Subject: Aileron servo for our competition gliders

We build competition gliders for clubs that fly them all season and land them hard, often with an aileron in the grass. We need a slim digital RC servo for the wing, 2,000 a year. Our customers pay for a premium product, so precision matters more than the last saving.

At 7.4 V it must reach 0.73 N m at stall for a few seconds and 750°/s, and hold 0.2 N m for good. Travel is 60° each way for pulses of 900 to 2100 µs. At neutral, the rod on a 10 mm arm loads the output with 73 N along the servo's length. Free play at the output may be 1° at most. The supply is 4.8 to 8.4 V, the air −10 to 50 °C, with dust but no immersion.

The bay is 11.5 mm deep between the skins, 47 mm long and 45 mm high. Our frame has two 3 mm holes 36 mm apart, and a third on the centre line 27.5 mm below them. It takes lugs up to 2 mm thick. The output axis points up, away from the third hole, in the mid plane and 9.3 mm to one side of the centre line. Our arms have a 25-tooth spline, 5.9 mm over the tips, and an M2.5 screw. The lead must reach three 0.64 mm square pins at 2.54 mm pitch, 250 mm away. The whole servo may weigh 30 g.

Our workshop must be able to reach the moving parts with a screwdriver, without soldering.

We expect a precision maker with milling, turning, gear cutting, grinding, heat treatment, sheet work and printing in house, and suppliers for castings, mouldings in plastic, rubber and metal, electronics and catalogue parts.

The designer's answer:

## What the wing asks of the output

750°/s is 125 rpm. At 0.73 N m, a 10 mm arm gives the rod 73 N. Two loads size the servo: the stall, which loads teeth and bearings, and the lasting 0.2 N m, which heats the motor.

The 11.5 mm bay is the hardest limit. I aim at a 10 mm case, so that flexing skins don't press on it.

## A 10 mm motor in a 10 mm case

A coreless motor of 10 x 15 mm gives 6 mN m at stall and 27,000 rpm free at 7.4 V. Its can is as wide as the case, so both broad faces have a 5.2 mm window there, shut by a 0.1 mm label. The servo is 10.2 mm thick over the labels, which leaves 0.65 mm to each skin.

Speed allows a ratio of at most 27,000/125 = 216. Bridge and lead cut the stall torque to about 5.6 mN m. With an estimated 68% through the train, torque needs at least 0.73/(0.0056 × 0.68) = 192. I take 206:1.

| Choice | Taken | Alternative at the bay's limit | Why it loses |
|---|---|---|---|
| Motor housing | Open windows under labels | Closed 0.6 mm walls round the 10.1 mm bore: 11.3 mm | 0.1 mm left to each skin |
| Reduction | Five meshes | Three, at 5.9:1 each | Even 34-tooth wheels, which would fill the full depth, need pinions of 5 or 6 teeth, too badly undercut |
| Case split | Three tiers across the output axis | Two shells split in the mid plane | Each bearing and bush seat would lie half in each shell |
| Case material | Milled aluminium | Glass-filled nylon, about a seventh as stiff | The 0.45 mm wall becomes about 0.86 mm for equal stiffness, and the case 11.0 mm over its labels: 0.25 mm left to each skin |

## Five meshes on two small shafts

Motor and output stand 16.8 mm apart. Two shafts fit between them, and gears that alternate between these give an odd number of meshes. The teeth are 8:27, 9:28, 10:27, 9:28 and 12:28, all module 0.3, our finest hob. The largest wheel is 8.79 mm across, in a room 9.1 mm wide. Positive shift on the pinions limits undercut; equal negative shift on the wheels keeps standard centres.

Face widths grow with load: 0.6, 0.7, 1.0, 2.0 and 3.4 mm. The last mesh carries 0.73/0.0042 = 174 N. Its flank pressure is estimated at 1,950 MPa, against a static limit of about 2,400 for hardened teeth. Both are still to be proved by test.

A hob can't cut a pinion right beside a larger wheel on one blank. So each wheel is a separate ring, pressed onto the pinion's own teeth, which are shortened there. The teeth carry the torque; the press and retaining compound only hold the ring.

Pinions 3 and 4 are solid, with ground journals of 1.184 and 1.584 mm in bronze bushes. Gears 1 and 2 run free on their lower ends. The long lower journal of pinion 4 is the most stressed: about 95 N × 3.3 mm / 0.39 mm³ = 800 MPa at stall. That asks for case-hardened steel and a fillet at the root; the sum leaves out the fillet's notch effect and fatigue, which must be worked out before release.

## Output shaft

The gear sits 8.35 mm above the lower bearing and the rod 16.35 mm, in a bearing span of 11.6 mm. The upper bearing takes 174 × 0.72 = 125 N sideways and 63 × 0.72 + 73 × 1.41 = 148 N lengthwise, together 194 N. A 684 bearing (4 x 9 x 2.5) bears 225 N static. At neutral the lower one takes at most 52 + 30 = 82 N; an MR72 (2 x 7 x 2.5) bears 129 N.

The spline is wider than the upper bearing's bore, so bearing and gear go on from below. Two flats 3.1 mm apart drive the shaft. Its waist is 2.9 mm, which clears the wheels on the next shaft by 0.17 mm.

## Materials and processes

At 2,000 a year, milling and hobbing need few dedicated tools. The spline does justify a mould: its teeth are finer than our hob.

| Piece | Material | Process and what it asks |
|---|---|---|
| Top, middle, bottom case | Aluminium 6061-T6 | Milled, anodised; the seats of each case open one way, for one set-up |
| Output shaft | Stainless steel 420 | Metal injection moulded, tapped, hardened; journals ground |
| Output gear | 16MnCr5 | Turned, broached, hobbed, case-hardened |
| Pinions 1 to 4 | 16MnCr5 | Turned, hobbed, case-hardened, ground |
| Wheels 3 and 4 | 16MnCr5 | Turned, broached, hobbed, hardened |
| Wheel 2 | 42CrMo4 | Turned, broached, hobbed |
| Wheel 1, motor pinion | Brass C360 | Turned, broached, hobbed; only about 5 N at the teeth |
| Bushes A and B, two each | Phosphor bronze | Turned, bores sized |
| Cable boot | Rubber | Moulded, with a side core for the lead |
| Control board | FR4 | Four layers, parts on one side |
| Film and labels; pad | PET; foam | Die-cut, self-adhesive |

Motor, potentiometer, ball bearings, M1.4 screws and the lead with its plug are bought.

## Position, board and wires

The potentiometer sits under the gear deck on the output axis, so no gear play lies between output and sensor. A flat on the shaft's tail turns its hollow rotor. The 9 mm bearing over the 8.79 mm gear leaves no room there for a stop pin, so the controller limits the travel.

The board lies beside the motor. A foam pad presses it on a lip of the middle case, so solder joints don't carry it. Three lead cores, three potentiometer wires and two motor wires pass through it and are soldered on its open side. The boot's ears sit in a notch across the lower seam and take the pull on the lead.

## Stacking and opening

The top case lies on its back. In go its bushes, the finished output, then gears 4, 3, 2 and 1. The middle case follows with motor, lower bearing and bushes. Then come potentiometer, lead and boot, board, and the bottom case with film and pad. Four 20 mm screws from below hold all three cases, and the labels go on last. All three shafts keep 0.1 mm of end play, so the screws clamp none of them.

For service, the same four screws free the top case. The labels still join the other two, and no wire is touched.

## Check against the brief

- **Stall torque, 0.73 N m:** 0.0056 × 206 × 0.68 = 0.78 N m; to be tested.
- **Speed, 750°/s:** 27,000/206 = 131 rpm, or 787°/s before friction; to be tested.
- **Lasting 0.2 N m:** about 0.56 A, and 0.56² × 3.15 Ω = 1.0 W in a cold winding. The winding is estimated to reach 110 °C in 50 °C air; to be tested.
- **Rod load, 73 N at neutral:** met at the bearings, with 194 N against 225 N above and 82 N against 129 N below. The 0.5 mm case wall beside the upper bearing is to be tested.
- **Hard landings, aileron in the grass:** not met yet. The model has no clutch, so an aileron that strikes the ground loads the teeth directly, and a tooth cracked there can let the aileron go in a later flight. Before release, the servo needs a clutch that holds at stall but slips before a blow can crack a tooth, proved by test. Still to be worked out are the torque at the output that cracks a tooth, a slip torque between that and the 0.78 N m of the stall, and a wheel with room for the clutch.
- **Travel, supply and −10 °C:** to be tested with the firmware and grease.
- **Free play, 1°:** estimated at 0.8° in mid tolerance; the worst case has yet to be added up, and the play to be tested.
- **Bay:** met, at 42 x 10.2 x 40 mm over lugs, boot, labels and spline, in 47 x 11.5 x 45 mm. With the servo centred, the lead has 2.5 mm beyond the boot to turn in.
- **Frame, axis and arm:** met; two 3 mm holes 36 mm apart, the third 27.5 mm below, the axis 9.3 mm off centre, 25 teeth 5.9 mm over the tips, and M2.5. The lugs are 1.8 mm thick, against 2 mm.
- **Lead:** met, 300 mm long, of which about 20 mm lie in the case and boot; 280 mm are left for the 250 mm.
- **Mass, 30 g:** estimated at 24 to 27 g with the lead; to be weighed.
- **Dust:** lips, labels, collar and boot, but no gaskets; to be tested.
- **Flying all season:** not shown. We need the clubs' flying hours, then a wear sum and an endurance test for teeth, bushes, brushes and potentiometer.
- **Service:** opens with a screwdriver. The tail must find the potentiometer's flat unseen on closing; to be tried.
- **Volume, 2,000 a year:** the processes suit it, but the hours on mills and hobbing machines must still be set against capacity.
- **Cost:** not costed.

Weak spots that stay open:

- A stall far from neutral shortens the rod's lever. Beyond about 43° the upper bearing passes its static rating; at 60° the rod pulls 146 N and the bearing takes about 280 N. Either a bearing rated above that load goes in, or the buyer allows less stall torque at these angles, which the firmware would then limit; I have no answer yet.
- On a full 8.4 V pack the motor could give about 0.89 N m. The firmware must cap the motor's mean voltage at 7.4 V, which would keep the stall at 0.78 N m, and cut power after a few seconds of stall. The cap isn't in the model yet, and the board needs an input that reads the supply for it.

design.py (build123d, millimetres) builds the pieces and their assembly, and ends with product, the parts list, where each made piece names the folder of its shop programs. Its other words: bodies: what moves as one, the first standing still; joins: how the copies of a body hold; joints: a tree, each at 0 in the pose drawn; couples: gears, screws, belts and cables; cables: drawn only; order: each copy with the way it comes from, and how far; show: about six seconds of the product at work; stands: false if it is held, hung or bolted down; mounted: what a wall, door or bench holds; part_of: the larger machine; yearly: how many are made in a year; spec: the ratings, loads, sizes and flows of such a product; drives: what moves each axis; tolerances: datums, sizes and fits that matter, by piece. Part 1 of 2:

FILE: design.py
"""Slim 10 mm digital wing servo: a milled case in three parts, five spur meshes, one splined output."""

from math import acos, cos, degrees, pi, radians, sin, tan
from typing import NamedTuple

from build123d import *


# Case, outside
LENGTH, WIDTH, CORNER_R = 30, 10, 1
BOTTOM_H, MIDDLE_H, TOP_H = 6, 12.8, 10.8
PANEL_L, PANEL_W, PANEL_H, PANEL_R, PANEL_STEP, PANEL_BEVEL = 28, 7.7, 0.5, 0.9, 0.1, 30
LEDGE_H = TOP_H - PANEL_H
TOP_CHAMFER, BOTTOM_CHAMFER, EDGE_BREAK = 0.4, 0.3, 0.15
PLAIN_EDGE, CHAMFER_END_R = (-7.4, 2.1), 0.6  # between these two places the top edge is only broken
LUG_T, LUG_R, LUG_FILLET, LUG_HOLE = 1.8, 1.5, 0.5, 3
LUG_ROOT = 2.2  # so far from the body a lug's edges stay sharp, for the cutter's shank
LUG_SPAN, LUG_PITCH, LUG_HOLE_H = 42, 36, 5.3  # the three-lug frame of 10 mm wing servos
FOOT_W, FOOT_H, FOOT_HOLE_DROP = 10, 6.4, 3.4
SPLINE_HOLE = 6.3
RECESS_R, RECESS_H = 1.5, 0.5
LABEL_W, LABEL_H, LABEL_R, LABEL_T, LABEL_X, LABEL_RISE = 9.8, 18.2, 0.8, 0.1, 6.75, 0.4

# Screws: M1.4 pan heads to JCIS 10-70, type 3
SCREW_D, SCREW_PITCH, SCREW_CORE, SCREW_CLEAR = 1.4, 0.3, 1.1, 1.6
HEAD_D, HEAD_H = 2.5, 0.8
SCREW_X, SCREW_Y = 13.7, 3.7
CASE_SCREW_L, MOTOR_SCREW_L, MOTOR_SCREW_Y = 20, 2.5, 3.1
TAP_DEPTH, CORE_DEPTH = 2.6, 3.5
CORNERS = [(sx * SCREW_X, sy * SCREW_Y) for sx, sy in ((1, 1), (-1, 1), (-1, -1), (1, -1))]


# Gear train, 206:1, greased. Pinions 3 and 4 are cut on shafts A and B, which turn in bronze bushes;
# gears 1 and 2 run free on the lower ends of these shafts
MODULE, PRESSURE = 0.3, 20


class Gear(NamedTuple):
    teeth: int
    shift: float
    backlash: float
    topped: float = 0

    @property
    def tip(self):
        return MODULE * (self.teeth + 2 + 2 * self.shift) - self.topped

    @property
    def root(self):
        return MODULE * (self.teeth - 2.5 + 2 * self.shift)


# Pinion, wheel, shift, and what each tooth is thinned by
MESHES = ((8, 27, 0.45, 0.01), (9, 28, 0.4, 0.01), (10, 27, 0.4, 0.01), (9, 28, 0.4, 0.005), (12, 28, 0.35, 0.005))
TOPPING = 0.04  # off a pinion's diameter, so that its tips keep a land
PINIONS = {n: Gear(z, shift, thin, TOPPING) for n, (z, _, shift, thin) in enumerate(MESHES)}  # 0 is the motor's; pinion n drives wheel n + 1
WHEELS = {n: Gear(z, -shift, thin) for n, (_, z, shift, thin) in enumerate(MESHES, 1)}  # 5 is the output gear
CENTRES = [MODULE * (pinion + wheel) / 2 for pinion, wheel, *_ in MESHES]
FACE = {1: 0.6, 2: 0.7, 3: 1, 4: 2, 5: 3.4}
WHEEL_GAP, HUB_H, END_PLAY = 0.2, 0.1, 0.1  # all three shafts have this end play, so that the case screws clamp none
LEVEL = {n: HUB_H + n * WHEEL_GAP + sum(FACE[k] for k in range(1, n)) for n in FACE}  # each wheel's underside, above the deck
STUB_CUT, STUB_PRESS, STUB_ROOT_CLEAR = 0.3, 0.01, 0.1  # a wheel is pressed onto its pinion's shortened teeth
STUB_LEAD = {1: 0.2, 2: 0.2, 3: 0.3, 4: 0.3}  # the ends of these teeth slope, and find the wheel's hole
PINION_HUB = {1: 2.1, 2: 2.4, 3: 2.1, 4: 2.4}
PINION_FOOT = {n: LEVEL[n] - (HUB_H if n < 3 else WHEEL_GAP) for n in PINION_HUB}
PINION_TOP = {n: LEVEL[n + 1] + FACE[n + 1] + (HUB_H if n == 3 else 0) for n in PINION_HUB}  # pinion 3 is longer, so that its bush's flange clears wheel 4
MOTOR_PINION_L, MOTOR_PINION_FOOT = 1.5, -0.2
OUTPUT_X = -9.3
SHAFT_B_X = OUTPUT_X + CENTRES[4]
SHAFT_A_X = SHAFT_B_X + CENTRES[1]
MOTOR_X = SHAFT_A_X + CENTRES[0]


class Shaft(NamedTuple):
    x: float
    bore: float  # of its free gear and of its two bushes, which are alike
    seat: float  # of a bush, in the case
    bush_l: float
    flange_t: float
    journal_l: float  # above its pinion
    end: float  # its lower end, above the deck


SHAFT_A, SHAFT_B = Shaft(SHAFT_A_X, 1.2, 2, 1.3, 0.2, 1.6, -1.1), Shaft(SHAFT_B_X, 1.6, 2.3, 2.7, 0, 2.6, -1.7)
SHAFT_OF = {1: SHAFT_A, 2: SHAFT_B, 3: SHAFT_A, 4: SHAFT_B}
JOURNAL_PLAY = 0.016  # in a free gear, and in a bush before it is pressed in
JOURNAL_FILLET, TAPER, FLANGE_D = 0.15, 0.1, 2.6
BUSH_PRESS = 0.015  # it closes a bush's bore, which takes up half of the journal's play

# Output: the 25-tooth spline of standard servo arms, 5.9 over the tips, with an M2.5 thread
SPLINE_TEETH, SPLINE_D, SPLINE_ROOT, SPLINE_LAND = 25, 5.9, 5.35, 0.08
SPLINE_L, SPLINE_CHAMFER, SPLINE_RISE = 3.7, 0.45, 4
ARM_THREAD, ARM_CORE, ARM_THREAD_L, ARM_CORE_L, ARM_SINK = 2.5, 2.05, 5, 6, 2.9
UPPER_BEARING, LOWER_BEARING = (4, 9, 2.5), (2, 7, 2.5)  # bore, outside, width
BEARING_FIT, BEARING_GAP = 0.006, 0.3
LOWER_SEAT_D, UPPER_JOURNAL_D, TAIL_D = LOWER_BEARING[1] - 0.01, UPPER_BEARING[0] + BEARING_FIT, LOWER_BEARING[0] - BEARING_FIT
GEAR_SEAT_D, GEAR_SEAT_FLATS, GEAR_PRESS, GEAR_HUB_D = 3.9, 3.1, 0.016, 5.2
WAIST_D, TAIL_END, TAIL_FLAT, TAIL_FLAT_L = 2.9, -6, 0.5, 2.8  # the tail's flat, from its axis, turns the potentiometer
UPPER_BEARING_H = LEVEL[5] + FACE[5] + BEARING_GAP
COLLAR_FOOT = UPPER_BEARING_H + UPPER_BEARING[2]
DECK_SINK = 1.8  # the deck lies so far below the upper seam
SPLINE_TOP = DECK_SINK + TOP_H + SPLINE_RISE
SPLINE_FOOT = SPLINE_TOP - SPLINE_L

# Motor and potentiometer, under the deck
MOTOR_D, MOTOR_L, MOTOR_SHAFT_D, MOTOR_SHAFT_L = 10, 15, 1, 2.5
MOTOR_FLAT, MOTOR_BOND = 0.35, 0.02  # the shaft's flat, from its axis, and the pinion's play for retaining compound
CAP_D, CAP_L, MOTOR_THREAD_L = 8.6, 2, 2
BOSS_D, BOSS_H, BOSS_HOLE = 3.5, 0.6, 3.51
POT_W, POT_H, POT_HUB_D, POT_GRIP, POT_FLOAT = 7.5, 3, 2.9, 0.03, 0.25  # its plastic rotor grips the tail dry, and floats with it
POT_DISC_D, POT_DISC = 5.6, (-1, -2)  # the wiper's disc, from the mounting face
POT_PIN_D, POT_PIN_L, POT_PIN_X, POT_PIN_PITCH = 0.5, 1.2, 3, 2

# Case, inside
ROOM_R, BOARD_ROOM_R, ROOM_X = 4.55, 4.45, -OUTPUT_X  # gear room and board room end in half circles at plus and minus ROOM_X
PILOT_H, PILOT_PLAY, LEAD_IN = 0.8, 0.01, 0.3
PILOT_R = ROOM_R - PILOT_PLAY / 2
PILOT_FLAT_X = 8.7  # a pilot fills each end of the gear room: the two hold the top case both along and across
WELL_END_X, WELL_R = MOTOR_X + 2.1, 3.8  # the well round the first gears ends past the motor, and is round at the output
LIP_H, LIP_PLAY, LIP_END_X, LIP_GAP = 3.55, 0.1, -12, (0, 11)  # the lip centres the bottom case, and is the board's seat
DECK_T, POT_DECK_T, FLOOR_T, CAP_FLOOR_T, CAP_ROOM_R = 1.2, 3.6, 1, 0.6, 4.4
BAY_W, BAY_END_X, BAY_R = 7.6, 1.5, 2.6
MOTOR_BORE, WINDOW_W = 10.1, 5.2
PILOT_DRILL, REAM_STOP, BEARING_RELIEF_D = 1.8, 0.55, 6.5  # a reamed seat ends on the step to the narrower hole behind it
STEP_A_H = PINION_TOP[3] + END_PLAY + SHAFT_A.flange_t - DECK_SINK  # these heights count from the upper seam
STEP_B_H, UPPER_SEAT_H = UPPER_BEARING_H - DECK_SINK, COLLAR_FOOT + END_PLAY - DECK_SINK
UPPER_A_H, UPPER_B_H = STEP_A_H + 1.3, PINION_TOP[4] + END_PLAY + SHAFT_B.bush_l - DECK_SINK
LOWER_A_DEPTH, LOWER_B_DEPTH = 1.3, SHAFT_B.bush_l - PINION_FOOT[2]
PINION_ROOM_R = 2.7
HOLLOW_R, HOLLOW_X, HOLLOW_H = 4, 8.3, 9.6

# Boot and lead
BOOT_L, BOOT_ROOT, BOOT_TIP, BOOT_R, BOOT_H = 6, (4.2, 5.8), (3, 4.2), 0.4, 4.6
NECK_W, NECK_H, NECK_L = 2.8, 4.8, 0.75
EAR_T, EAR_SPAN = 1.6, 4.6
EAR_X = -LENGTH / 2 + NECK_L + EAR_T / 2
WIRE_D, INNER_WIRE_D = 1, 0.6
NECK_SQUEEZE, WIRE_GRIP = 0.3, 0.15  # the cases squeeze the neck, and the boot grips the lead
BOOT_SLOT = (3 * WIRE_D - WIRE_GRIP, WIRE_D - WIRE_GRIP)
BOOT_MOUTH, BOOT_MOUTH_L = 0.4, 0.8  # the slot widens at the tip, where the lead is threaded in
PLUG_L, PLUG_W, PLUG_T, PLUG_PITCH = 14, 7.9, 2.6, 2.54  # three sockets for a receiver's 0.64 square pins

# Board, beside the motor; the pad presses it on the lip
BOARD_L, BOARD_W, BOARD_T, BOARD_R, BOARD_X = 15.4, 8.6, 0.8, 3, -4.7
FILM_T, PAD_T, PAD_L, PAD_W, PAD_X = 0.1, 0.8, 11, 3, -5.5  # the pad is squeezed to 0.55
LEAD_PADS, LEAD_HOLE = [(-5.3 + 1.5 * k, -2.9) for k in range(3)], 0.7  # minus, plus, signal
POT_PADS, POT_HOLE = [(-2.9 - 1.1 * k, 2.95) for k in range(3)], 0.5  # minus, wiper, plus
MOTOR_PADS, MOTOR_HOLE = [(1.9, side * 1.8) for side in (-1, 1)], 0.6

# Heights in the product, from the tip of the lower lug
BASE_Z = FOOT_H
SEAM_Z = BASE_Z + BOTTOM_H
TOP_Z = SEAM_Z + MIDDLE_H
DECK_H = MIDDLE_H - DECK_SINK  # in the middle case
DECK_Z = SEAM_Z + DECK_H
BOARD_Z = SEAM_Z - LIP_H - BOARD_T
BOOT_Z = BASE_Z + BOOT_H

UP = (Align.CENTER, Align.CENTER, Align.MIN)
DOWN = (Align.CENTER, Align.CENTER, Align.MAX)
LEFT = (Align.MIN, Align.CENTER)
BELOW = (0, 0, -1)


def polar(radius, angle):
    return radius * cos(angle), radius * sin(angle)


def flank(gear, tip, root):
    """Radius and half angle of a tooth, from its root to its tip."""
    alpha = radians(PRESSURE)
    pitch_r = MODULE * gear.teeth / 2
    base_r = pitch_r * cos(alpha)
    involute = lambda a: tan(a) - a
    half = (MODULE * (pi / 2 + 2 * gear.shift * tan(alpha)) - gear.backlash) / (2 * pitch_r) + involute(alpha)
    low = max(base_r, root / 2)
    radii = [low + (tip / 2 - low) * (k / 4) ** 1.5 for k in range(5)]
    return [(root / 2, half)] * (root / 2 < base_r) + [(r, half - involute(acos(base_r / r))) for r in radii]


def teeth(gear, tip=None, root=None):
    """A spur gear's section, with a tooth on +X."""
    tip, root = tip or gear.tip, root or gear.root
    side, step = flank(gear, tip, root), 2 * pi / gear.teeth
    rising, falling = ([polar(r, way * a) for r, a in side] for way in (-1, 1))
    with BuildLine() as tooth:
        for points in (rising, falling):
            Spline(points[-5:])
            if len(points) > 5:
                Line(points[:2])
        ThreePointArc(rising[-1], (tip / 2, 0), falling[-1])
        ThreePointArc(falling[0], polar(root / 2, step / 2), polar(root / 2, step - side[0][1]))
    with BuildSketch() as section:
        make_face([edge.rotate(Axis.Z, degrees(k * step)) for k in range(gear.teeth) for edge in tooth.edges()])
    return section.sketch


def spline_corners():
    """The outline of the spline: V-teeth with a small land at tip and root."""
    step = 2 * pi / SPLINE_TEETH
    return [polar(size / 2, (k + at) * step + way * SPLINE_LAND / size) for k in range(SPLINE_TEETH) for size, at in ((SPLINE_D, 0), (SPLINE_ROOT, 0.5)) for way in (-1, 1)]


def turned(*corners):
    """A half section through (diameter, height) corners, to revolve about Z."""
    with BuildSketch(Plane.XZ) as section:
        with BuildLine():
            Polyline([(d / 2, z) for d, z in corners], close=True)
        make_face()
    return section.sketch


def mouth(d, size, z, way=1):
    """The lead-in of a hole of diameter d that opens at height z, upward (way 1) or downward: a spot drill's cone."""
    return turned((0, z), (d + 2 * size, z), (0, z - way * (d / 2 + size)))


def lug_plate(length, height):
    """A lug's blank in the middle plane, with round corners and broken edges."""
    with BuildPart() as plate:
        with BuildSketch(Plane.XZ):
            RectangleRounded(length, height, LUG_R)
        extrude(amount=LUG_T / 2, both=True)
        chamfer(plate.faces().filter_by(Axis.Y).edges(), EDGE_BREAK)
    return plate.part


def lug_hole():
    """A mounting hole along Y, with both mouths broken."""
    with BuildPart() as hole:
        t, wide = LUG_T / 2, LUG_HOLE + 2 * EDGE_BREAK
        revolve(turned((0, -t), (wide, -t), (LUG_HOLE, EDGE_BREAK - t), (LUG_HOLE, t - EDGE_BREAK), (wide, t), (0, t)))
    return hole.part.rotate(Axis.X, 90)


def reamed_seat(d, depth, behind, lead, way=1):
    """A seat that opens upward (way 1) or downward, with its lead-in and the narrower hole behind it."""
    corners = (0, 0), (d + 2 * lead, 0), (d, lead), (d, depth), (behind, depth), (behind, depth + REAM_STOP), (0, depth + REAM_STOP)
    with BuildPart() as seat:
        revolve(turned(*[(size, -way * z) for size, z in corners]))
    return seat.part


def boot_notch():
    """The plan of the notch that holds the boot by its neck and ears."""
    with BuildSketch() as plan:
        with Locations((-LENGTH / 2, 0)):
            Rectangle(NECK_L + EAR_T / 2, NECK_W, align=LEFT)
        with Locations((EAR_X, 0)):
            SlotOverall(EAR_SPAN, EAR_T, rotation=90)
    return plan.sketch


def make_top_case():
    """Origin: the middle of the seam face."""
    with BuildPart() as plain_edge:
        with Locations((sum(PLAIN_EDGE) / 2, 0, LEDGE_H)):
            Box(PLAIN_EDGE[1] - PLAIN_EDGE[0], WIDTH, 2 * TOP_CHAMFER, align=DOWN)
        chamfer(plain_edge.edges().filter_by(Axis.X).group_by(Axis.Z)[-1], EDGE_BREAK)
        with Locations([(x, side * (WIDTH / 2 - TOP_CHAMFER + CHAMFER_END_R), LEDGE_H) for x in PLAIN_EDGE for side in (-1, 1)]):
            Cone(0, CHAMFER_END_R, CHAMFER_END_R, align=DOWN, mode=Mode.SUBTRACT)
    with BuildPart() as envelope:
        with Locations((0, 0, LEDGE_H / 2)):
            add(lug_plate(LUG_SPAN, LEDGE_H))
        Box(LENGTH + 2 * LUG_ROOT, WIDTH + 2, LEDGE_H, align=UP)
    with BuildPart() as case:
        # Wall and lugs
        with BuildSketch() as plan:
            RectangleRounded(LENGTH, WIDTH, CORNER_R)
            Rectangle(LUG_SPAN + 2, LUG_T)
            fillet([v for v in plan.vertices() if abs(abs(v.X) - LENGTH / 2) + abs(abs(v.Y) - LUG_T / 2) < 0.01], LUG_FILLET)
        extrude(amount=LEDGE_H)
        chamfer(case.edges().group_by(Axis.Z)[-1], TOP_CHAMFER)
        add(envelope.part, mode=Mode.INTERSECT)
        add(plain_edge.part)
        with Locations([(side * LUG_PITCH / 2, 0, LUG_HOLE_H) for side in (-1, 1)]):
            add(lug_hole(), mode=Mode.SUBTRACT)
        # Raised panel
        with BuildSketch(Plane.XY.offset(LEDGE_H)):
            RectangleRounded(PANEL_L, PANEL_W, PANEL_R)
        extrude(amount=PANEL_STEP)
        extrude(case.faces().sort_by(Axis.Z)[-1], amount=PANEL_H - PANEL_STEP, taper=90 - PANEL_BEVEL)
        # Gear room in two steps, and a hollow over the motor
        with BuildSketch():
            SlotCenterToCenter(2 * ROOM_X, 2 * ROOM_R)
        extrude(amount=STEP_A_H, mode=Mode.SUBTRACT)
        with BuildSketch():
            with Locations((OUTPUT_X, 0)):
                Circle(ROOM_R)
            SlotCenterPoint(((OUTPUT_X + SHAFT_B_X) / 2, 0), (SHAFT_B_X, 0), 2 * PINION_ROOM_R)
        extrude(amount=STEP_B_H, mode=Mode.SUBTRACT)
        with BuildSketch():
            SlotCenterPoint(((HOLLOW_X + ROOM_X) / 2, 0), (ROOM_X, 0), 2 * HOLLOW_R)
        extrude(amount=HOLLOW_H, mode=Mode.SUBTRACT)
        # Bearing seat, seats of the bushes, and threads
        with Locations((OUTPUT_X, 0)):
            Cylinder(UPPER_BEARING[1] / 2, UPPER_SEAT_H, align=UP, mode=Mode.SUBTRACT)
        for shaft, start, end in ((SHAFT_A, STEP_A_H, UPPER_A_H), (SHAFT_B, STEP_B_H, UPPER_B_H)):
            with Locations((shaft.x, 0, start)):
                add(reamed_seat(shaft.seat, end - start, PILOT_DRILL, TAPER, -1), mode=Mode.SUBTRACT)
        with Locations((OUTPUT_X, 0)):
            Cylinder(SPLINE_HOLE / 2, TOP_H, align=UP, mode=Mode.SUBTRACT)
        with Locations(CORNERS):
            Cylinder(SCREW_D / 2, TAP_DEPTH, align=UP, mode=Mode.SUBTRACT)
            Cylinder(SCREW_CORE / 2, CORE_DEPTH, align=UP, mode=Mode.SUBTRACT)
    return case.part


def make_middle_case():
    """Origin: the middle of the lower seam face. The gear deck is the floor of a well in its top."""
    with BuildPart() as pilots:  # they locate the top case
        with BuildSketch(Plane.XY.offset(MIDDLE_H)):
            with Locations((-ROOM_X, 0)):
                Circle(PILOT_R)
            SlotCenterPoint((MOTOR_X, 0), (ROOM_X, 0), 2 * PILOT_R)
        extrude(amount=PILOT_H)
        chamfer(pilots.edges().group_by(Axis.Z)[-1], LEAD_IN)
        with Locations((0, 0, MIDDLE_H)):
            Box(PILOT_FLAT_X, WIDTH, PILOT_H, align=(Align.MIN, Align.CENTER, Align.MIN), mode=Mode.SUBTRACT)
    with BuildPart() as case:
        with BuildSketch():
            RectangleRounded(LENGTH, WIDTH, CORNER_R)
        extrude(amount=MIDDLE_H)
        add(pilots.part)
        # Well for the first gears
        with BuildSketch(Plane.XY.offset(DECK_H)) as well:
            with Locations((SHAFT_B_X, 0)):
                Rectangle(WELL_END_X - SHAFT_B_X, 2 * ROOM_R, align=LEFT)
            fillet(well.vertices().group_by(Axis.X)[-1], BAY_R)
            for x, radius in ((SHAFT_B_X, ROOM_R), (OUTPUT_X, WELL_R)):
                with Locations((x, 0)):
                    Circle(radius)
        extrude(amount=DECK_SINK + PILOT_H, mode=Mode.SUBTRACT)
        # Lip in the bottom case
        with BuildSketch():
            SlotCenterToCenter(2 * ROOM_X, 2 * BOARD_ROOM_R - LIP_PLAY)
            with Locations((LIP_GAP[0], 0)):
                Rectangle(LIP_GAP[1] - LIP_GAP[0], WIDTH, align=LEFT, mode=Mode.SUBTRACT)
            with Locations((LIP_END_X, 0)):
                Rectangle(LENGTH, WIDTH, align=(Align.MAX, Align.CENTER), mode=Mode.SUBTRACT)
        extrude(amount=-LIP_H)
        # Bay for potentiometer and wires, motor bore with its windows, notch for the boot
        under = Plane.XY.offset(-LIP_H)
        with BuildSketch(under) as bay:
            with Locations((OUTPUT_X, 0)):
                Rectangle(BAY_END_X - OUTPUT_X, BAY_W, align=LEFT)
            fillet(bay.vertices().group_by(Axis.X)[-1], BAY_R)
            with Locations((OUTPUT_X, 0)):
                Circle(BAY_W / 2)
        extrude(amount=LIP_H + DECK_H - POT_DECK_T, mode=Mode.SUBTRACT)
        with BuildSketch(under):
            with Locations((MOTOR_X, 0)):
                Circle(MOTOR_BORE / 2)
                Rectangle(WINDOW_W, WIDTH + 2)
        extrude(amount=LIP_H + DECK_H - DECK_T, mode=Mode.SUBTRACT)
        extrude(boot_notch(), amount=BOOT_H + NECK_H / 2 - BOTTOM_H, mode=Mode.SUBTRACT)
        # Seats and holes of the deck
        for x, *sizes in (
            (OUTPUT_X, LOWER_SEAT_D, LOWER_BEARING[2], BEARING_RELIEF_D, EDGE_BREAK),
            (SHAFT_A_X, SHAFT_A.seat, LOWER_A_DEPTH, PILOT_DRILL, TAPER),
            (SHAFT_B_X, SHAFT_B.seat, LOWER_B_DEPTH, PILOT_DRILL, TAPER),
        ):
            with Locations((x, 0, DECK_H)):
                add(reamed_seat(*sizes), mode=Mode.SUBTRACT)
        with Locations((OUTPUT_X, 0), (MOTOR_X, 0)):
            Hole(BOSS_HOLE / 2)
        with Locations(*CORNERS, (MOTOR_X, MOTOR_SCREW_Y), (MOTOR_X, -MOTOR_SCREW_Y)):
            Hole(SCREW_CLEAR / 2)
    return case.part


def make_bottom_case():
    """Origin: the middle of the underside."""
    with BuildPart() as case:
        with BuildSketch():
            RectangleRounded(LENGTH, WIDTH, CORNER_R)
        extrude(amount=BOTTOM_H)
        chamfer(case.edges().group_by(Axis.Z)[0], BOTTOM_CHAMFER)
        # Lower lug
        with Locations((0, 0, LUG_R - FOOT_H / 2)):
            add(lug_plate(FOOT_W, FOOT_H + 2 * LUG_R))
        Box(FOOT_W, LUG_T, LUG_ROOT, align=DOWN)
        with Locations((0, 0, -FOOT_HOLE_DROP)):
            add(lug_hole(), mode=Mode.SUBTRACT)
        # Open recesses for the screw heads
        with BuildSketch():
            with GridLocations(2 * (SCREW_X + RECESS_R), 2 * (SCREW_Y + RECESS_R), 2, 2):
                RectangleRounded(4 * RECESS_R, 4 * RECESS_R, RECESS_R)
        extrude(amount=RECESS_H, mode=Mode.SUBTRACT)
        with Locations(CORNERS):
            Hole(SCREW_CLEAR / 2)
        # Board room, a recess for the motor's cap, motor windows and notch for the boot
        seam = Plane.XY.offset(BOTTOM_H)
        with BuildSketch(seam):
            SlotCenterToCenter(2 * ROOM_X, 2 * BOARD_ROOM_R)
        extrude(amount=FLOOR_T - BOTTOM_H, mode=Mode.SUBTRACT)
        with Locations((MOTOR_X, 0, CAP_FLOOR_T)):
            Cylinder(CAP_ROOM_R, FLOOR_T, align=UP, mode=Mode.SUBTRACT)
        with BuildSketch(seam):
            add(boot_notch())
            with Locations((MOTOR_X, 0)):
                Rectangle(WINDOW_W, WIDTH + 2)
        extrude(amount=BOOT_H - NECK_H / 2 - BOTTOM_H, mode=Mode.SUBTRACT)
    return case.part


def stub_profile(n):
    """Pinion n under its working teeth, as (diameter, height) from its foot: a plain hub, then the shortened teeth of wheel n's seat."""
    gear, hub, seat = PINIONS[n], PINION_HUB[n], LEVEL[n] - PINION_FOOT[n]
    stub, start = gear.tip - 2 * STUB_CUT, round(gear.root - 0.1, 1)
    return [(hub, 0), (hub, seat), *[(start, seat)] * (start > hub), (stub, seat + STUB_LEAD[n]), (stub, seat + FACE[n])]


def journal(d, shoulder, end):
    """A journal from its shoulder to its tapered end, with a fillet at its root."""
    way, r = (1 if end > shoulder else -1), JOURNAL_FILLET
    with BuildSketch(Plane.XZ) as section:
        with BuildLine():
            root = RadiusArc((d / 2 + r, shoulder), (d / 2, shoulder + way * r), way * r)
            Polyline(root @ 1, (d / 2, end - way * LEAD_IN), (d / 2 - EDGE_BREAK, end), (0, end), (0, shoulder), root @ 0)
        make_face()
    return section.sketch


def make_pinion(n):
    """Origin: the foot of its hub. Pinions 1 and 2 are bored; 3 and 4 are solid, with a journal at each end."""
    gear, shaft, length = PINIONS[n], SHAFT_OF[n], PINION_TOP[n] - PINION_FOOT[n]
    stub, clear, d = stub_profile(n), gear.tip + 1, shaft.bore - JOURNAL_PLAY
    with BuildPart() as pinion:
        extrude(teeth(gear), amount=length, dir=(0, 0, 1))
        revolve(turned(*stub, (clear, stub[-1][1]), (clear, 0)), mode=Mode.SUBTRACT)
        if n < 3:
            Hole(shaft.bore / 2)
            revolve(mouth(shaft.bore, JOURNAL_FILLET, length), mode=Mode.SUBTRACT)
        else:
            revolve(journal(d, 0, shaft.end - PINION_FOOT[n]))
            revolve(journal(d, length, length + shaft.journal_l))
    return pinion.part


def bush_profile(shaft):
    """The outside of a bush, as (diameter, height) from its thrust face down to its tapered end."""
    d, flange = shaft.seat + BUSH_PRESS, shaft.flange_t
    head = [(FLANGE_D, 0), (FLANGE_D, -flange), (d, -flange)] if flange else [(d, 0)]
    return [*head, (d, LEAD_IN - shaft.bush_l), (d - 2 * TAPER, -shaft.bush_l)]


def make_bush(shaft):
    """Origin: the middle of its thrust face. The bore's mouth clears the journal's fillet."""
    with BuildPart() as bush:
        revolve(turned((shaft.bore, 0), *bush_profile(shaft), (shaft.bore, -shaft.bush_l)))
        revolve(mouth(shaft.bore, JOURNAL_FILLET, 0), mode=Mode.SUBTRACT)
    return bush.part


def make_bush_a():
    return make_bush(SHAFT_A)


def make_bush_b():
    return make_bush(SHAFT_B)


def wheel_hole(n):
    """The toothed hole of wheel n: the section of its pinion's seat, as gear, tip and root."""
    gear = PINIONS[n]
    return gear, gear.tip - 2 * STUB_CUT - STUB_PRESS, round(gear.root + STUB_ROOT_CLEAR, 1)


def make_wheel(n):
    """Origin: its underside."""
    with BuildPart() as wheel:
        extrude(teeth(WHEELS[n]), amount=FACE[n], dir=(0, 0, 1))
        extrude(teeth(*wheel_hole(n)), amount=FACE[n], dir=(0, 0, 1), mode=Mode.SUBTRACT)
    return wheel.part


def make_pinion_1():
    return make_pinion(1)


def make_pinion_2():
    return make_pinion(2)


def make_pinion_3():
    return make_pinion(3)


def make_pinion_4():
    return make_pinion(4)


def make_wheel_1():
    return make_wheel(1)


def make_wheel_2():
    return make_wheel(2)


def make_wheel_3():
    return make_wheel(3)


def make_wheel_4():
    return make_wheel(4)


def make_motor_pinion():
    """Origin: its underside. It slips on, so that no force goes through the motor's brushes; the flat drives it."""
    with BuildPart() as pinion:
        extrude(teeth(PINIONS[0]), amount=MOTOR_PINION_L, dir=(0, 0, 1))
        with BuildSketch():
            Circle((MOTOR_SHAFT_D + MOTOR_BOND) / 2)
            with Locations((MOTOR_FLAT + MOTOR_BOND / 2, 0)):
                Rectangle(MOTOR_SHAFT_D, MOTOR_SHAFT_D, align=LEFT, mode=Mode.SUBTRACT)
        extrude(amount=MOTOR_PINION_L, mode=Mode.SUBTRACT)
        revolve(mouth(MOTOR_SHAFT_D + MOTOR_BOND, TAPER, 0, -1), mode=Mode.SUBTRACT)
    return pinion.part


def make_output_gear():
    """Origin: its underside. The hub bears on the upper bearing's inner ring."""
    with BuildPart() as gear:
        extrude(teeth(WHEELS[5]), amount=FACE[5], dir=(0, 0, 1))
        Cylinder(GEAR_HUB_D / 2, FACE[5] + BEARING_GAP, align=UP)
        with BuildSketch():
            Circle(GEAR_SEAT_D / 2)
            Rectangle(GEAR_SEAT_D, GEAR_SEAT_FLATS, mode=Mode.INTERSECT)
        extrude(amount=FACE[5] + BEARING_GAP, mode=Mode.SUBTRACT)
        revolve(mouth(GEAR_SEAT_D, EDGE_BREAK, FACE[5] + BEARING_GAP), mode=Mode.SUBTRACT)
    return gear.part


def make_output_shaft():
    """Origin: on its axis, level with the deck."""
    small, large, seat = TAIL_D, UPPER_JOURNAL_D, GEAR_SEAT_D + GEAR_PRESS
    with BuildPart() as shaft:
        # Spline, with a lead-in for the arm
        with BuildSketch(Plane.XY.offset(SPLINE_FOOT)):
            Polygon(spline_corners(), align=None)
        extrude(amount=SPLINE_L)
        revolve(turned((SPLINE_D - 2 * SPLINE_CHAMFER, SPLINE_TOP), (SPLINE_D + 1, SPLINE_TOP), (SPLINE_D + 1, SPLINE_TOP - SPLINE_CHAMFER - 0.5)), mode=Mode.SUBTRACT)
        # Collar, and below it the journals and the gear seat
        revolve(turned(
            (0, TAIL_END), (small - 2 * LEAD_IN, TAIL_END), (small, TAIL_END + LEAD_IN), (small, 0), (WAIST_D, 0), (WAIST_D, LEVEL[5]),
            (seat - 2 * LEAD_IN, LEVEL[5]), (seat, LEVEL[5] + LEAD_IN), (seat, UPPER_BEARING_H), (large, UPPER_BEARING_H + EDGE_BREAK), (large, COLLAR_FOOT),
            (SPLINE_D, COLLAR_FOOT), (SPLINE_D, SPLINE_FOOT), (0, SPLINE_FOOT)))
        # Two flats drive it, and a third turns the potentiometer
        with Locations([(0, side * (GEAR_SEAT_FLATS + 1) / 2, UPPER_BEARING_H) for side in (-1, 1)]):
            Box(large, 1, UPPER_BEARING_H - LEVEL[5], align=DOWN, mode=Mode.SUBTRACT)
        with Locations((TAIL_FLAT + small / 2, 0, TAIL_END)):
            Box(small, large, TAIL_FLAT_L, align=UP, mode=Mode.SUBTRACT)
        # Thread for the arm's screw
        with Locations((0, 0, SPLINE_TOP)):
            CounterSinkHole(ARM_THREAD / 2, ARM_SINK / 2, ARM_THREAD_L, counter_sink_angle=90)
            Cylinder(ARM_CORE / 2, ARM_CORE_L, align=DOWN, mode=Mode.SUBTRACT)
    return shaft.part


def boot_passage():
    """The slot that grips the flat lead, with its mouth at the tip."""
    with BuildPart() as passage:
        for x, wider in ((-BOOT_L, BOOT_MOUTH), (BOOT_MOUTH_L - BOOT_L, 0), (NECK_L + EAR_T, 0)):
            with BuildSketch(Plane.YZ.offset(x)):
                SlotOverall(*[size + wider for size in BOOT_SLOT], rotation=90)
        loft(ruled=True)
    return passage.part


def make_boot():
    """Origin: the middle of the face that bears on the case; the lead leaves toward -X."""
    with BuildPart() as boot:
        for x, size in ((0, BOOT_ROOT), (-BOOT_L, BOOT_TIP)):
            with BuildSketch(Plane.YZ.offset(x)):
                RectangleRounded(*size, BOOT_R)
        loft(ruled=True)
        # Neck and ears
        with BuildSketch():
            with Locations((LENGTH / 2, 0)):
                add(boot_notch())
        extrude(amount=(NECK_H + NECK_SQUEEZE) / 2, both=True)
        add(boot_passage(), mode=Mode.SUBTRACT)
    return boot.part


def make_board():
    with BuildPart() as board:
        with BuildSketch():
            with Locations((BOARD_X, 0)):
                RectangleRounded(BOARD_L, BOARD_W, BOARD_R)
        extrude(amount=BOARD_T)
        for pads, d in ((LEAD_PADS, LEAD_HOLE), (POT_PADS, POT_HOLE), (MOTOR_PADS, MOTOR_HOLE)):
            with Locations(pads):
                Hole(d / 2)
    return board.part


def make_film():
    """Insulates the board from the floor."""
    with BuildPart() as film:
        with BuildSketch():
            RectangleRounded(BOARD_L, BOARD_W, BOARD_R)
        extrude(amount=FILM_T)
    return film.part


def make_pad():
    with BuildPart() as pad:
        with BuildSketch():
            RectangleRounded(PAD_L, PAD_W, LABEL_R)
        extrude(amount=PAD_T)
    return pad.part


def make_label():
    """Shuts a motor window."""
    with BuildPart() as label:
        with BuildSketch():
            RectangleRounded(LABEL_W, LABEL_H, LABEL_R)
        extrude(amount=LABEL_T)
    return label.part


# Bought parts


def make_motor_stator():
    """Origin: the middle of the mounting face. Can, inner magnet, and the brush cap, which two leads leave at the side."""
    bore, can, magnet, front, back, rim = MOTOR_SHAFT_D + 0.04, MOTOR_D - 1.2, 6.8, -2.2, 1.5 - MOTOR_L, CAP_L - MOTOR_L
    with BuildPart() as stator:
        revolve(turned(
            (bore, BOSS_H), (BOSS_D - 0.3, BOSS_H), (BOSS_D, BOSS_H - 0.15), (BOSS_D, 0), (MOTOR_D - 0.6, 0), (MOTOR_D, -0.3), (MOTOR_D, rim + 0.3),
            (MOTOR_D - 0.6, rim), (CAP_D, rim), (CAP_D, 0.3 - MOTOR_L), (CAP_D - 0.6, -MOTOR_L), (0, -MOTOR_L), (0, back), (magnet, back), (magnet, back + 1),
            (can, back + 1), (can, front), (magnet, front), (magnet, back + 2.4), (bore, back + 2.4)))
        with Locations((0, MOTOR_SCREW_Y), (0, -MOTOR_SCREW_Y)):
            Cylinder(SCREW_D / 2, MOTOR_THREAD_L, align=DOWN, mode=Mode.SUBTRACT)
    return stator.part


def make_motor_rotor():
    """Shaft with a flat, commutator and coreless winding."""
    inside, outside, commutator, back = 7.2, 8.4, 2, 1.6 - MOTOR_L
    with BuildPart() as rotor:
        revolve(turned(
            (0, MOTOR_SHAFT_L), (MOTOR_SHAFT_D - 0.2, MOTOR_SHAFT_L), (MOTOR_SHAFT_D, MOTOR_SHAFT_L - 0.1), (MOTOR_SHAFT_D, back + 2.1), (inside, back + 2.1),
            (inside, -2.5), (outside, -2.5), (outside, back + 1.2), (commutator, back + 1.2), (commutator, back), (0, back)))
        with Locations((MOTOR_FLAT, 0, MOTOR_SHAFT_L)):
            Box(MOTOR_SHAFT_D, MOTOR_SHAFT_D, MOTOR_PINION_L, align=(Align.MIN, Align.CENTER, Align.MAX), mode=Mode.SUBTRACT)
    return rotor.part


def make_pot_body():
    """Origin: the middle of the mounting face."""
    bore, room, roof, floor = POT_HUB_D + 0.06, POT_DISC_D + 0.4, POT_DISC[0] + POT_FLOAT, POT_DISC[1] - POT_FLOAT
    with BuildPart() as body:
        with BuildSketch() as plan:
            Rectangle(POT_W / 2, POT_W, align=LEFT)
            fillet(plan.vertices().group_by(Axis.X)[-1], 0.5)
            Circle(POT_W / 2)
        extrude(amount=-POT_H)
        Cylinder(BOSS_D / 2, BOSS_H - 0.1, align=UP)
        chamfer(body.edges().group_by(Axis.Z)[-1], EDGE_BREAK)
        revolve(turned((0, 1), (bore, 1), (bore, roof), (room, roof), (room, floor), (bore, floor), (bore, -POT_H), (0, -POT_H)), mode=Mode.SUBTRACT)
        with Locations([(POT_PIN_X, k * POT_PIN_PITCH, -POT_H) for k in (-1, 0, 1)]):
            Cylinder(POT_PIN_D / 2, POT_PIN_L, align=DOWN)
    return body.part


def make_pot_rotor():
    """Wiper disc and hollow hub, with a flat in its hole."""
    bore, (upper, lower), end = TAIL_D - POT_GRIP, POT_DISC, POT_FLOAT - POT_H
    with BuildPart() as rotor:
        revolve(turned((0, 0), (POT_HUB_D, 0), (POT_HUB_D, upper), (POT_DISC_D, upper), (POT_DISC_D, lower), (POT_HUB_D, lower), (POT_HUB_D, end), (0, end)))
        with BuildSketch():
            Circle(bore / 2)
            with Locations((TAIL_FLAT - POT_GRIP / 2, 0)):
                Rectangle(bore, bore, align=LEFT, mode=Mode.SUBTRACT)
        extrude(amount=end, mode=Mode.SUBTRACT)
        revolve(mouth(bore, LEAD_IN, 0), mode=Mode.SUBTRACT)
    return rotor.part


def make_inner_ring(bore, outside, width):
    with BuildPart() as ring:
        Cylinder((bore + 0.24 * (outside - bore)) / 2, width, align=UP)
        Hole(bore / 2)
        chamfer(ring.edges().filter_by(GeomType.CIRCLE).sort_by(SortBy.RADIUS)[:2], TAPER)
    return ring.part


def make_outer_ring(bore, outside, width):
    gap, rim, cage = bore + 0.24 * (outside - bore) + 0.06, outside - 0.27 * (outside - bore), 0.15
    with BuildPart() as ring:
        revolve(turned((rim, 0), (outside, 0), (outside, width), (rim, width), (rim, width - cage), (gap, width - cage), (gap, cage), (rim, cage)))
        chamfer(ring.edges().filter_by(GeomType.CIRCLE).sort_by(SortBy.RADIUS)[-2:], TAPER)
    return ring.part


def make_screw(length):
    """Origin: under the head; the shank points to -Z."""
    with BuildPart() as screw:
        Cylinder(HEAD_D / 2, HEAD_H, align=UP)
        fillet(screw.edges().group_by(Axis.Z)[-1], HEAD_H / 2)
        Cylinder(SCREW_D / 2, length, align=DOWN)
        chamfer(screw.edges().group_by(Axis.Z)[0], SCREW_PITCH / 2)
        with BuildSketch(Plane.XY.offset(HEAD_H)):
            Rectangle(1.5, 0.35)
            Rectangle(0.35, 1.5)
        extrude(amount=-0.55, mode=Mode.SUBTRACT)
    return screw.part


def make_plug():
    """Origin: the middle of the end where the lead enters; two bevelled edges key it."""
    with BuildPart() as plug:
        with BuildSketch(Plane.YZ) as end:
            Rectangle(PLUG_W, PLUG_T)
            chamfer(end.vertices().group_by(Axis.Y)[-1], 0.6)
        extrude(amount=PLUG_L)
        with Locations([(PLUG_L - 3, k * PLUG_PITCH, 0) for k in (-1, 0, 1)]):
            Box(6, 1, 1, mode=Mode.SUBTRACT)
        with Locations([(1, k * PLUG_PITCH, 0) for k in (-1, 0, 1)]):
            Box(2, 1.5, 1.5, mode=Mode.SUBTRACT)
        with Locations([(PLUG_L / 2, k * PLUG_PITCH, PLUG_T / 2) for k in (-1, 0, 1)]):
            Box(2.5, 1.2, 0.8, mode=Mode.SUBTRACT)
    return plug.part


COIL_AT, COIL_R, COIL_STEP, COIL_QUARTERS, COIL_BRIDGE = (-6, 27), 7.5, 0.35, 14, 3.2
PLUG_AT = (-4, 10, PLUG_T / 2)


def lead_core(k):
    """Core k (0 minus, 1 plus, 2 signal), from its pad through the boot and round the coil to the plug."""
    z, low, top = BOOT_Z + (k - 1) * WIRE_D, WIRE_D / 2 + k * (WIRE_D + 0.1), BOARD_Z + BOARD_T
    way = [((*LEAD_PADS[k], top), (-0.8, 0.15, 1)), ((-8.5 + 0.3 * k, -1.7, top + 1.9 + 1.2 * k), (-1, 0.4, 0))]
    way += [((EAR_X + EAR_T / 2, 0, z), (-1, 0, 0)), ((-LENGTH / 2 - BOOT_L, 0, z), (-1, 0, 0)), ((-26 - 0.6 * k, 4, 5 + 1.3 * k), (0, 0.8, -1))]
    way += [((-22.5, 12, low), (0.6, 1, 0)), ((-18, 25, low + COIL_BRIDGE), (0.5, 1, 0))]
    for q in range(COIL_QUARTERS):
        angle = pi / 2 - q * pi / 2
        dx, dy = polar(COIL_R + q * COIL_STEP, angle)
        way.append(((COIL_AT[0] + dx, COIL_AT[1] + dy, low + (COIL_BRIDGE if q == 0 else 0)), (sin(angle), -cos(angle), 0)))
    way.append(((PLUG_AT[0] - 1.9, PLUG_AT[1] + (k - 1) * PLUG_PITCH, PLUG_AT[2]), (-1, 0, 0)))
    return [["frame", list(at), list(to)] for at, to in way]


def pot_wire(k):
    """From pin k to its pad, in a loop that lets the board stand clear of the case while it is soldered."""
    y, tip = (k - 1) * POT_PIN_PITCH, DECK_Z - POT_DECK_T - POT_H - POT_PIN_L
    way = [((OUTPUT_X + POT_PIN_X, y, tip), (1, 0, 0.4)), ((-2.6, 0.9 * y, tip + 1.6), (1, 0, 0)), ((0.3 - 0.1 * k, 0.9 * y, tip - 1.4 + 0.3 * k), BELOW)]
    way.append(((*POT_PADS[k], BOARD_Z + BOARD_T), (-0.5, 0.4 - 0.2 * k, -1)))
    return [["frame", list(at), list(to)] for at, to in way]


def motor_wire(k):
    """From the brush cap, past the board's corner, and in an arch to pad k on the other side."""
    side, top = 1 - 2 * k, BOARD_Z + BOARD_T
    dx, dy = polar(CAP_D / 2, radians(135))
    way = [((MOTOR_X + dx, side * dy, DECK_Z - DECK_T - MOTOR_L + CAP_L / 2), (-1, side * 0.3, 0.8)), ((2.4 - 0.3 * k, side * 2.9, top + 1.3), (-0.8, side * -0.6, 0.7))]
    way += [((1.7 - 0.9 * k, side * 0.8, top + 2.2), (0, -side, 0)), ((*MOTOR_PADS[k], top), (0.4 * k, side * -0.4, -1))]
    return [["frame", list(at), list(to)] for at, to in way]


def meshed():
    """The angle of each gear, and of the motor (0), at which its pinion's teeth stand in the gaps of the next wheel."""
    angles, wheel_angle = {}, 0
    for n in reversed(PINIONS):
        toward = 0 if n == 2 else 180  # from the pinion to the wheel that it drives
        pinion, wheel = PINIONS[n].teeth, WHEELS[n + 1].teeth
        angles[n] = wheel_angle = (toward + (180 + (toward + 180 - wheel_angle) * wheel) / pinion) % (360 / pinion)
    return angles


def on_deck(x, height=0, y=0):
    return Location((x, y, DECK_Z + height))

if __name__ == "__main__":
    label, case_screw, motor_screw = make_label(), make_screw(CASE_SCREW_L), make_screw(MOTOR_SCREW_L)
    bush_a, bush_b, over = make_bush_a(), make_bush_b(), Rot(X=180)
    label_z, turn = BASE_Z + LABEL_RISE + LABEL_H / 2, {n: Rot(Z=angle) for n, angle in meshed().items()}
    assembly = Compound(children=[
        Location((0, 0, SEAM_Z)) * make_middle_case(),  # Middle case-1
        Location((0, 0, TOP_Z)) * make_top_case(),  # Top case-1
        Location((0, 0, BASE_Z)) * make_bottom_case(),  # Bottom case-1
        *[Location((x, y, BASE_Z + RECESS_H), (180, 0, 0)) * case_screw for x, y in CORNERS],  # Case screw
        on_deck(OUTPUT_X) * make_output_shaft(),  # Output shaft-1
        on_deck(OUTPUT_X, LEVEL[5]) * make_output_gear(),  # Output gear-1
        on_deck(OUTPUT_X, UPPER_BEARING_H) * make_inner_ring(*UPPER_BEARING),  # Upper bearing inner ring-1
        on_deck(OUTPUT_X, UPPER_BEARING_H) * make_outer_ring(*UPPER_BEARING),  # Upper bearing outer ring-1
        on_deck(OUTPUT_X, -LOWER_BEARING[2]) * make_inner_ring(*LOWER_BEARING),  # Lower bearing inner ring-1
        on_deck(OUTPUT_X, -LOWER_BEARING[2]) * make_outer_ring(*LOWER_BEARING),  # Lower bearing outer ring-1
        on_deck(SHAFT_A_X, PINION_FOOT[1]) * bush_a,  # Bush A-1
        on_deck(SHAFT_A_X, PINION_TOP[3] + END_PLAY) * over * bush_a,  # Bush A-2
        on_deck(SHAFT_B_X, PINION_FOOT[2]) * bush_b,  # Bush B-1
        on_deck(SHAFT_B_X, PINION_TOP[4] + END_PLAY) * over * bush_b,  # Bush B-2
        on_deck(SHAFT_A_X, PINION_FOOT[1]) * turn[1] * make_pinion_1(),  # Pinion 1-1
        on_deck(SHAFT_A_X, LEVEL[1]) * turn[1] * make_wheel_1(),  # Wheel 1-1
        on_deck(SHAFT_B_X, PINION_FOOT[2]) * turn[2] * make_pinion_2(),  # Pinion 2-1
        on_deck(SHAFT_B_X, LEVEL[2]) * turn[2] * make_wheel_2(),  # Wheel 2-1
        on_deck(SHAFT_A_X, PINION_FOOT[3]) * turn[3] * make_pinion_3(),  # Pinion 3-1
        on_deck(SHAFT_A_X, LEVEL[3]) * turn[3] * make_wheel_3(),  # Wheel 3-1
        on_deck(SHAFT_B_X, PINION_FOOT[4]) * turn[4] * make_pinion_4(),  # Pinion 4-1
        on_deck(SHAFT_B_X, LEVEL[4]) * turn[4] * make_wheel_4(),  # Wheel 4-1
        on_deck(MOTOR_X, -DECK_T) * make_motor_stator(),  # Motor stator-1
        on_deck(MOTOR_X, -DECK_T) * turn[0] * make_motor_rotor(),  # Motor rotor-1
        on_deck(MOTOR_X, MOTOR_PINION_FOOT) * turn[0] * make_motor_pinion(),  # Motor pinion-1
        *[on_deck(MOTOR_X, 0, side * MOTOR_SCREW_Y) * motor_screw for side in (-1, 1)],  # Motor screw
        on_deck(OUTPUT_X, -POT_DECK_T) * make_pot_body(),  # Potentiometer body-1
        on_deck(OUTPUT_X, -POT_DECK_T) * make_pot_rotor(),  # Potentiometer rotor-1
        Location((0, 0, BOARD_Z)) * make_board(),  # Control board-1
        Location((BOARD_X, 0, BASE_Z + FLOOR_T)) * make_film(),  # Insulating film-1
        Location((PAD_X, 0, BASE_Z + FLOOR_T + FILM_T)) * make_pad(),  # Board pad-1
        Location((-LENGTH / 2, 0, BOOT_Z)) * make_boot(),  # Cable boot-1
        *[Location((LABEL_X, -side * WIDTH / 2, label_z), (side * 90, 0, 0)) * label for side in (1, -1)],  # Label
        Location(PLUG_AT, (0, 0, 180)) * make_plug(),  # Plug-1
    ])

ALUMINIUM, GEAR_STEEL, BRASS = "aluminium 6061-T6", "case-hardening steel 16MnCr5", "brass C360"
MOTOR = "coreless brushed DC motor 10 x 15 mm, 7.4 V, 27000 rpm, 6 mNm and 2.35 A at stall, 1 mm shaft with a flat, two leads"
POT = "endless rotary potentiometer 7.5 mm, 5 kOhm, hollow rotor for a 2 mm D-shaft"
Z_AXIS = [0, 0, 1]
TRAVEL = 60  # each way, for pulses of 900 to 2100 microseconds; the controller limits it, and no stop does


def thread(male, start, end, y=0):
    return {"male": male, "d": SCREW_D, "pitch": SCREW_PITCH, "from": [0, y, start], "to": [0, y, end]}


def hinge(name, x, height):
    return {"name": name, "type": "hinge", "on": "frame", "moves": name, "at": [x, 0, DECK_Z + height], "axis": Z_AXIS}


def fit(x, z, d, size, position=None):
    return {"at": [x, 0, z], "d": d, "size": size, **({"position": position} if position else {})}


def level(x, y, z):
    """A face that sets an end play."""
    return {"at": [x, y, z], "place": 0.01}


def put(*copies, way=(0, 0, 1), travel=20):
    return {"put": list(copies), "from": list(way), "travel": travel}


product = {
    "name": "Slim 10 mm digital wing servo",
    "yearly": 2000,
    "pieces": {
        "Top case": {"folder": "top_case", "material": ALUMINIUM, "finish": "#0646a8 anodised aluminium"},
        "Middle case": {"folder": "middle_case", "material": ALUMINIUM, "finish": "#e8e8ea anodised aluminium"},
        "Bottom case": {"folder": "bottom_case", "material": ALUMINIUM, "finish": "#0646a8 anodised aluminium"},
        "Output shaft": {"folder": "output_shaft", "material": "stainless steel 420", "finish": "stainless steel"},
        "Output gear": {"folder": "output_gear", "material": GEAR_STEEL, "finish": "steel"},
        "Motor pinion": {"folder": "motor_pinion", "material": BRASS, "finish": "brass"},
        **{f"Pinion {n}": {"folder": f"pinion_{n}", "material": GEAR_STEEL, "finish": "steel"} for n in (1, 2, 3, 4)},
        "Wheel 1": {"folder": "wheel_1", "material": BRASS, "finish": "brass"},
        "Wheel 2": {"folder": "wheel_2", "material": "alloy steel 42CrMo4", "finish": "steel"},
        **{f"Wheel {n}": {"folder": f"wheel_{n}", "material": GEAR_STEEL, "finish": "steel"} for n in (3, 4)},
        **{f"Bush {k}": {"folder": f"bush_{k.lower()}", "material": "phosphor bronze", "finish": "bronze"} for k in "AB"},
        "Cable boot": {"folder": "cable_boot", "material": "rubber", "finish": "black rubber"},
        "Control board": {"folder": "control_board", "material": "FR4", "finish": "green plastic"},
        "Insulating film": {"folder": "insulating_film", "material": "PET", "finish": "#c98a1e plastic"},
        "Board pad": {"folder": "board_pad", "material": "foam", "finish": "black foam"},
        "Label": {"folder": "label", "material": "PET", "finish": "#15131c plastic"},
        "Motor stator": {"bought": MOTOR, "material": "steel", "finish": "nickel", "grams": 4.2,
                         "threads": [thread(False, 0, -MOTOR_THREAD_L, side * MOTOR_SCREW_Y) for side in (-1, 1)]},
        "Motor rotor": {"bought": MOTOR, "material": "steel", "finish": "copper", "grams": 0.8},
        "Potentiometer body": {"bought": POT, "material": "PBT-GF30", "finish": "black plastic", "grams": 0.3},
        "Potentiometer rotor": {"bought": POT, "material": "acetal (POM)", "finish": "white plastic", "grams": 0.05},
        "Upper bearing inner ring": {"bought": "ball bearing 684 open 4x9x2.5", "material": "bearing steel 100Cr6", "finish": "steel", "grams": 0.17},
        "Upper bearing outer ring": {"bought": "ball bearing 684 open 4x9x2.5", "material": "bearing steel 100Cr6", "finish": "steel", "grams": 0.46},
        "Lower bearing inner ring": {"bought": "ball bearing MR72 open 2x7x2.5", "material": "bearing steel 100Cr6", "finish": "steel", "grams": 0.1},
        "Lower bearing outer ring": {"bought": "ball bearing MR72 open 2x7x2.5", "material": "bearing steel 100Cr6", "finish": "steel", "grams": 0.35},
        "Case screw": {"bought": "pan head screw M1.4x20, cross recess, with thread lock", "material": "steel", "finish": "nickel",
                       "threads": [thread(True, 6 - CASE_SCREW_L, -CASE_SCREW_L)]},
        "Motor screw": {"bought": "pan head screw M1.4x2.5, cross recess, with thread lock", "material": "steel", "finish": "nickel",
                        "threads": [thread(True, 0, -MOTOR_SCREW_L)]},
        "Plug": {"bought": "servo plug, 3 sockets at 2.54 mm, 3 A, crimped on a 300 mm lead of 26 AWG", "material": "PA6", "finish": "black plastic", "grams": 0.4},
    },
    "bodies": {
        "frame": ["Middle case-1"],
        "output": ["Output shaft-1", "Output gear-1", "Upper bearing inner ring-1", "Lower bearing inner ring-1", "Potentiometer rotor-1"],
        **{f"gear {n}": [f"Pinion {n}-1", f"Wheel {n}-1"] for n in (1, 2, 3, 4)},
        "motor": ["Motor rotor-1", "Motor pinion-1"],
    },
    "joins": [
        # Teeth and flats carry the gears' torque; their light press has retaining compound too
        *[[f"Wheel {n}-1", f"Pinion {n}-1", "press"] for n in (1, 2, 3, 4)],
        ["Output gear-1", "Output shaft-1", "press"],
        ["Motor pinion-1", "Motor rotor-1", "glue"],
        ["Upper bearing inner ring-1", "Output shaft-1", "press"],
        ["Lower bearing outer ring-1", "Middle case-1", "press"],
        *[[f"Bush {k}-{copy}", f"{part} case-1", "press"] for k in "AB" for copy, part in ((1, "Middle"), (2, "Top"))],
        ["Potentiometer body-1", "Middle case-1", "glue"],
        ["Potentiometer rotor-1", "Output shaft-1", "press"],
        ["Insulating film-1", "Bottom case-1", "glue"],
        ["Board pad-1", "Insulating film-1", "glue"],
        *[[f"Label-{k}", f"{part} case-1", "glue"] for k in (1, 2) for part in ("Middle", "Bottom")],
    ],
    "joints": [
        {**hinge("output", OUTPUT_X, UPPER_BEARING_H + 1), "range": [-TRAVEL, TRAVEL]},
        *[hinge(f"gear {n}", SHAFT_OF[n].x, LEVEL[n]) for n in (4, 3, 2, 1)],
        hinge("motor", MOTOR_X, -DECK_T),
    ],
    "couples": [
        {"follows": "gear 4", "drive": "output", "ratio": -WHEELS[5].teeth / PINIONS[4].teeth, "between": ["Pinion 4-1", "Output gear-1"]},
        *[{"follows": f"gear {n}", "drive": f"gear {n + 1}", "ratio": -WHEELS[n + 1].teeth / PINIONS[n].teeth, "between": [f"Pinion {n}-1", f"Wheel {n + 1}-1"]} for n in (3, 2, 1)],
        {"follows": "motor", "drive": "gear 1", "ratio": -WHEELS[1].teeth / PINIONS[0].teeth, "between": ["Motor pinion-1", "Wheel 1-1"]},
    ],
    # Peak is the stall at 7.4 V, for seconds only; the lasting torque is taken as 27% of it
    "drives": [{"joint": "output", "by": ["Motor stator-1", "Motor rotor-1"], "rated": 0.2, "peak": 0.73, "speed": 750, "brake": False}],
    # Battery rail: 4.8 to 8.4 V from the receiver, 2.2 A at stall on 7.4 V, by the plug and the red and brown cores to J1.
    # Logic rail: 3.3 V, 10 mA, from regulator U2, for controller U1, the thermistor and the potentiometer.
    # Motor: by its two leads to the bridge Q1 to Q4 (3.4 A), which drives, freewheels, brakes and coasts; each leg is interlocked.
    # Thermistor TH1 between the bridge and the motor's cap reaches an analogue input of U1, which cuts the power back when hot or stalled.
    # Potentiometer: three wires to the board; the wiper reaches U1's analogue input.
    # Pulse: the orange core to J1, and by a resistor to U1. There is no holding brake, fan or stop button.
    "cables": [
        *[{"d": WIRE_D, "finish": f"{colour} plastic", "through": lead_core(k)} for k, colour in enumerate(("brown", "red", "orange"))],
        *[{"d": INNER_WIRE_D, "finish": f"{colour} plastic", "through": pot_wire(k)} for k, colour in enumerate(("black", "white", "red"))],
        *[{"d": INNER_WIRE_D, "finish": f"{colour} plastic", "through": motor_wire(k)} for k, colour in enumerate(("red", "blue"))],
    ],
    # The top case lies on its back in a nest, and all else is stacked into it from the open side
    "order": [
        put("Top case-1"),
        put("Bush A-2", "Bush B-2", way=BELOW),
        {"group": "output", "steps": [
            put("Output shaft-1"),
            put("Upper bearing inner ring-1", "Upper bearing outer ring-1", way=BELOW),
            put("Output gear-1", way=BELOW)]},
        put("@output", way=BELOW),
        *[step for n in (4, 3, 2, 1) for step in (
            {"group": f"gear {n}", "steps": [put(f"Pinion {n}-1"), put(f"Wheel {n}-1", way=BELOW)]}, put(f"@gear {n}", way=BELOW))],
        {"group": "deck", "steps": [
            put("Middle case-1"),
            put("Lower bearing outer ring-1", "Lower bearing inner ring-1"),
            put("Bush A-1", "Bush B-1"),
            {"group": "motor", "steps": [put("Motor stator-1", "Motor rotor-1"), put("Motor pinion-1")]},
            put("@motor", way=BELOW),
            put("Motor screw-1", "Motor screw-2")]},
        put("@deck", way=BELOW, travel=30),
        # The potentiometer comes with its wires soldered on
        put("Potentiometer body-1", "Potentiometer rotor-1", way=BELOW),
        # Plug and boot come in together, on the lead. All eight wires pass through the board and are soldered on its open side
        put("Plug-1"),
        put("Cable boot-1", way=BELOW),
        put("Control board-1", way=BELOW),
        {"group": "bottom", "steps": [put("Bottom case-1"), put("Insulating film-1"), put("Board pad-1")]},
        put("@bottom", way=BELOW),
        put(*[f"Case screw-{k}" for k in (1, 2, 3, 4)], way=BELOW, travel=30),
        put("Label-1", way=(0, -1, 0)),
        put("Label-2", way=(0, 1, 0)),
    ],
    "show": [
        {"move": {"output": TRAVEL}, "seconds": 1.2},
        {"move": {"output": -TRAVEL}, "seconds": 2},
        {"move": {"output": 25}, "seconds": 1},
        {"move": {"output": -25}, "seconds": 0.8},
        {"move": {"output": 0}, "seconds": 1},
    ],
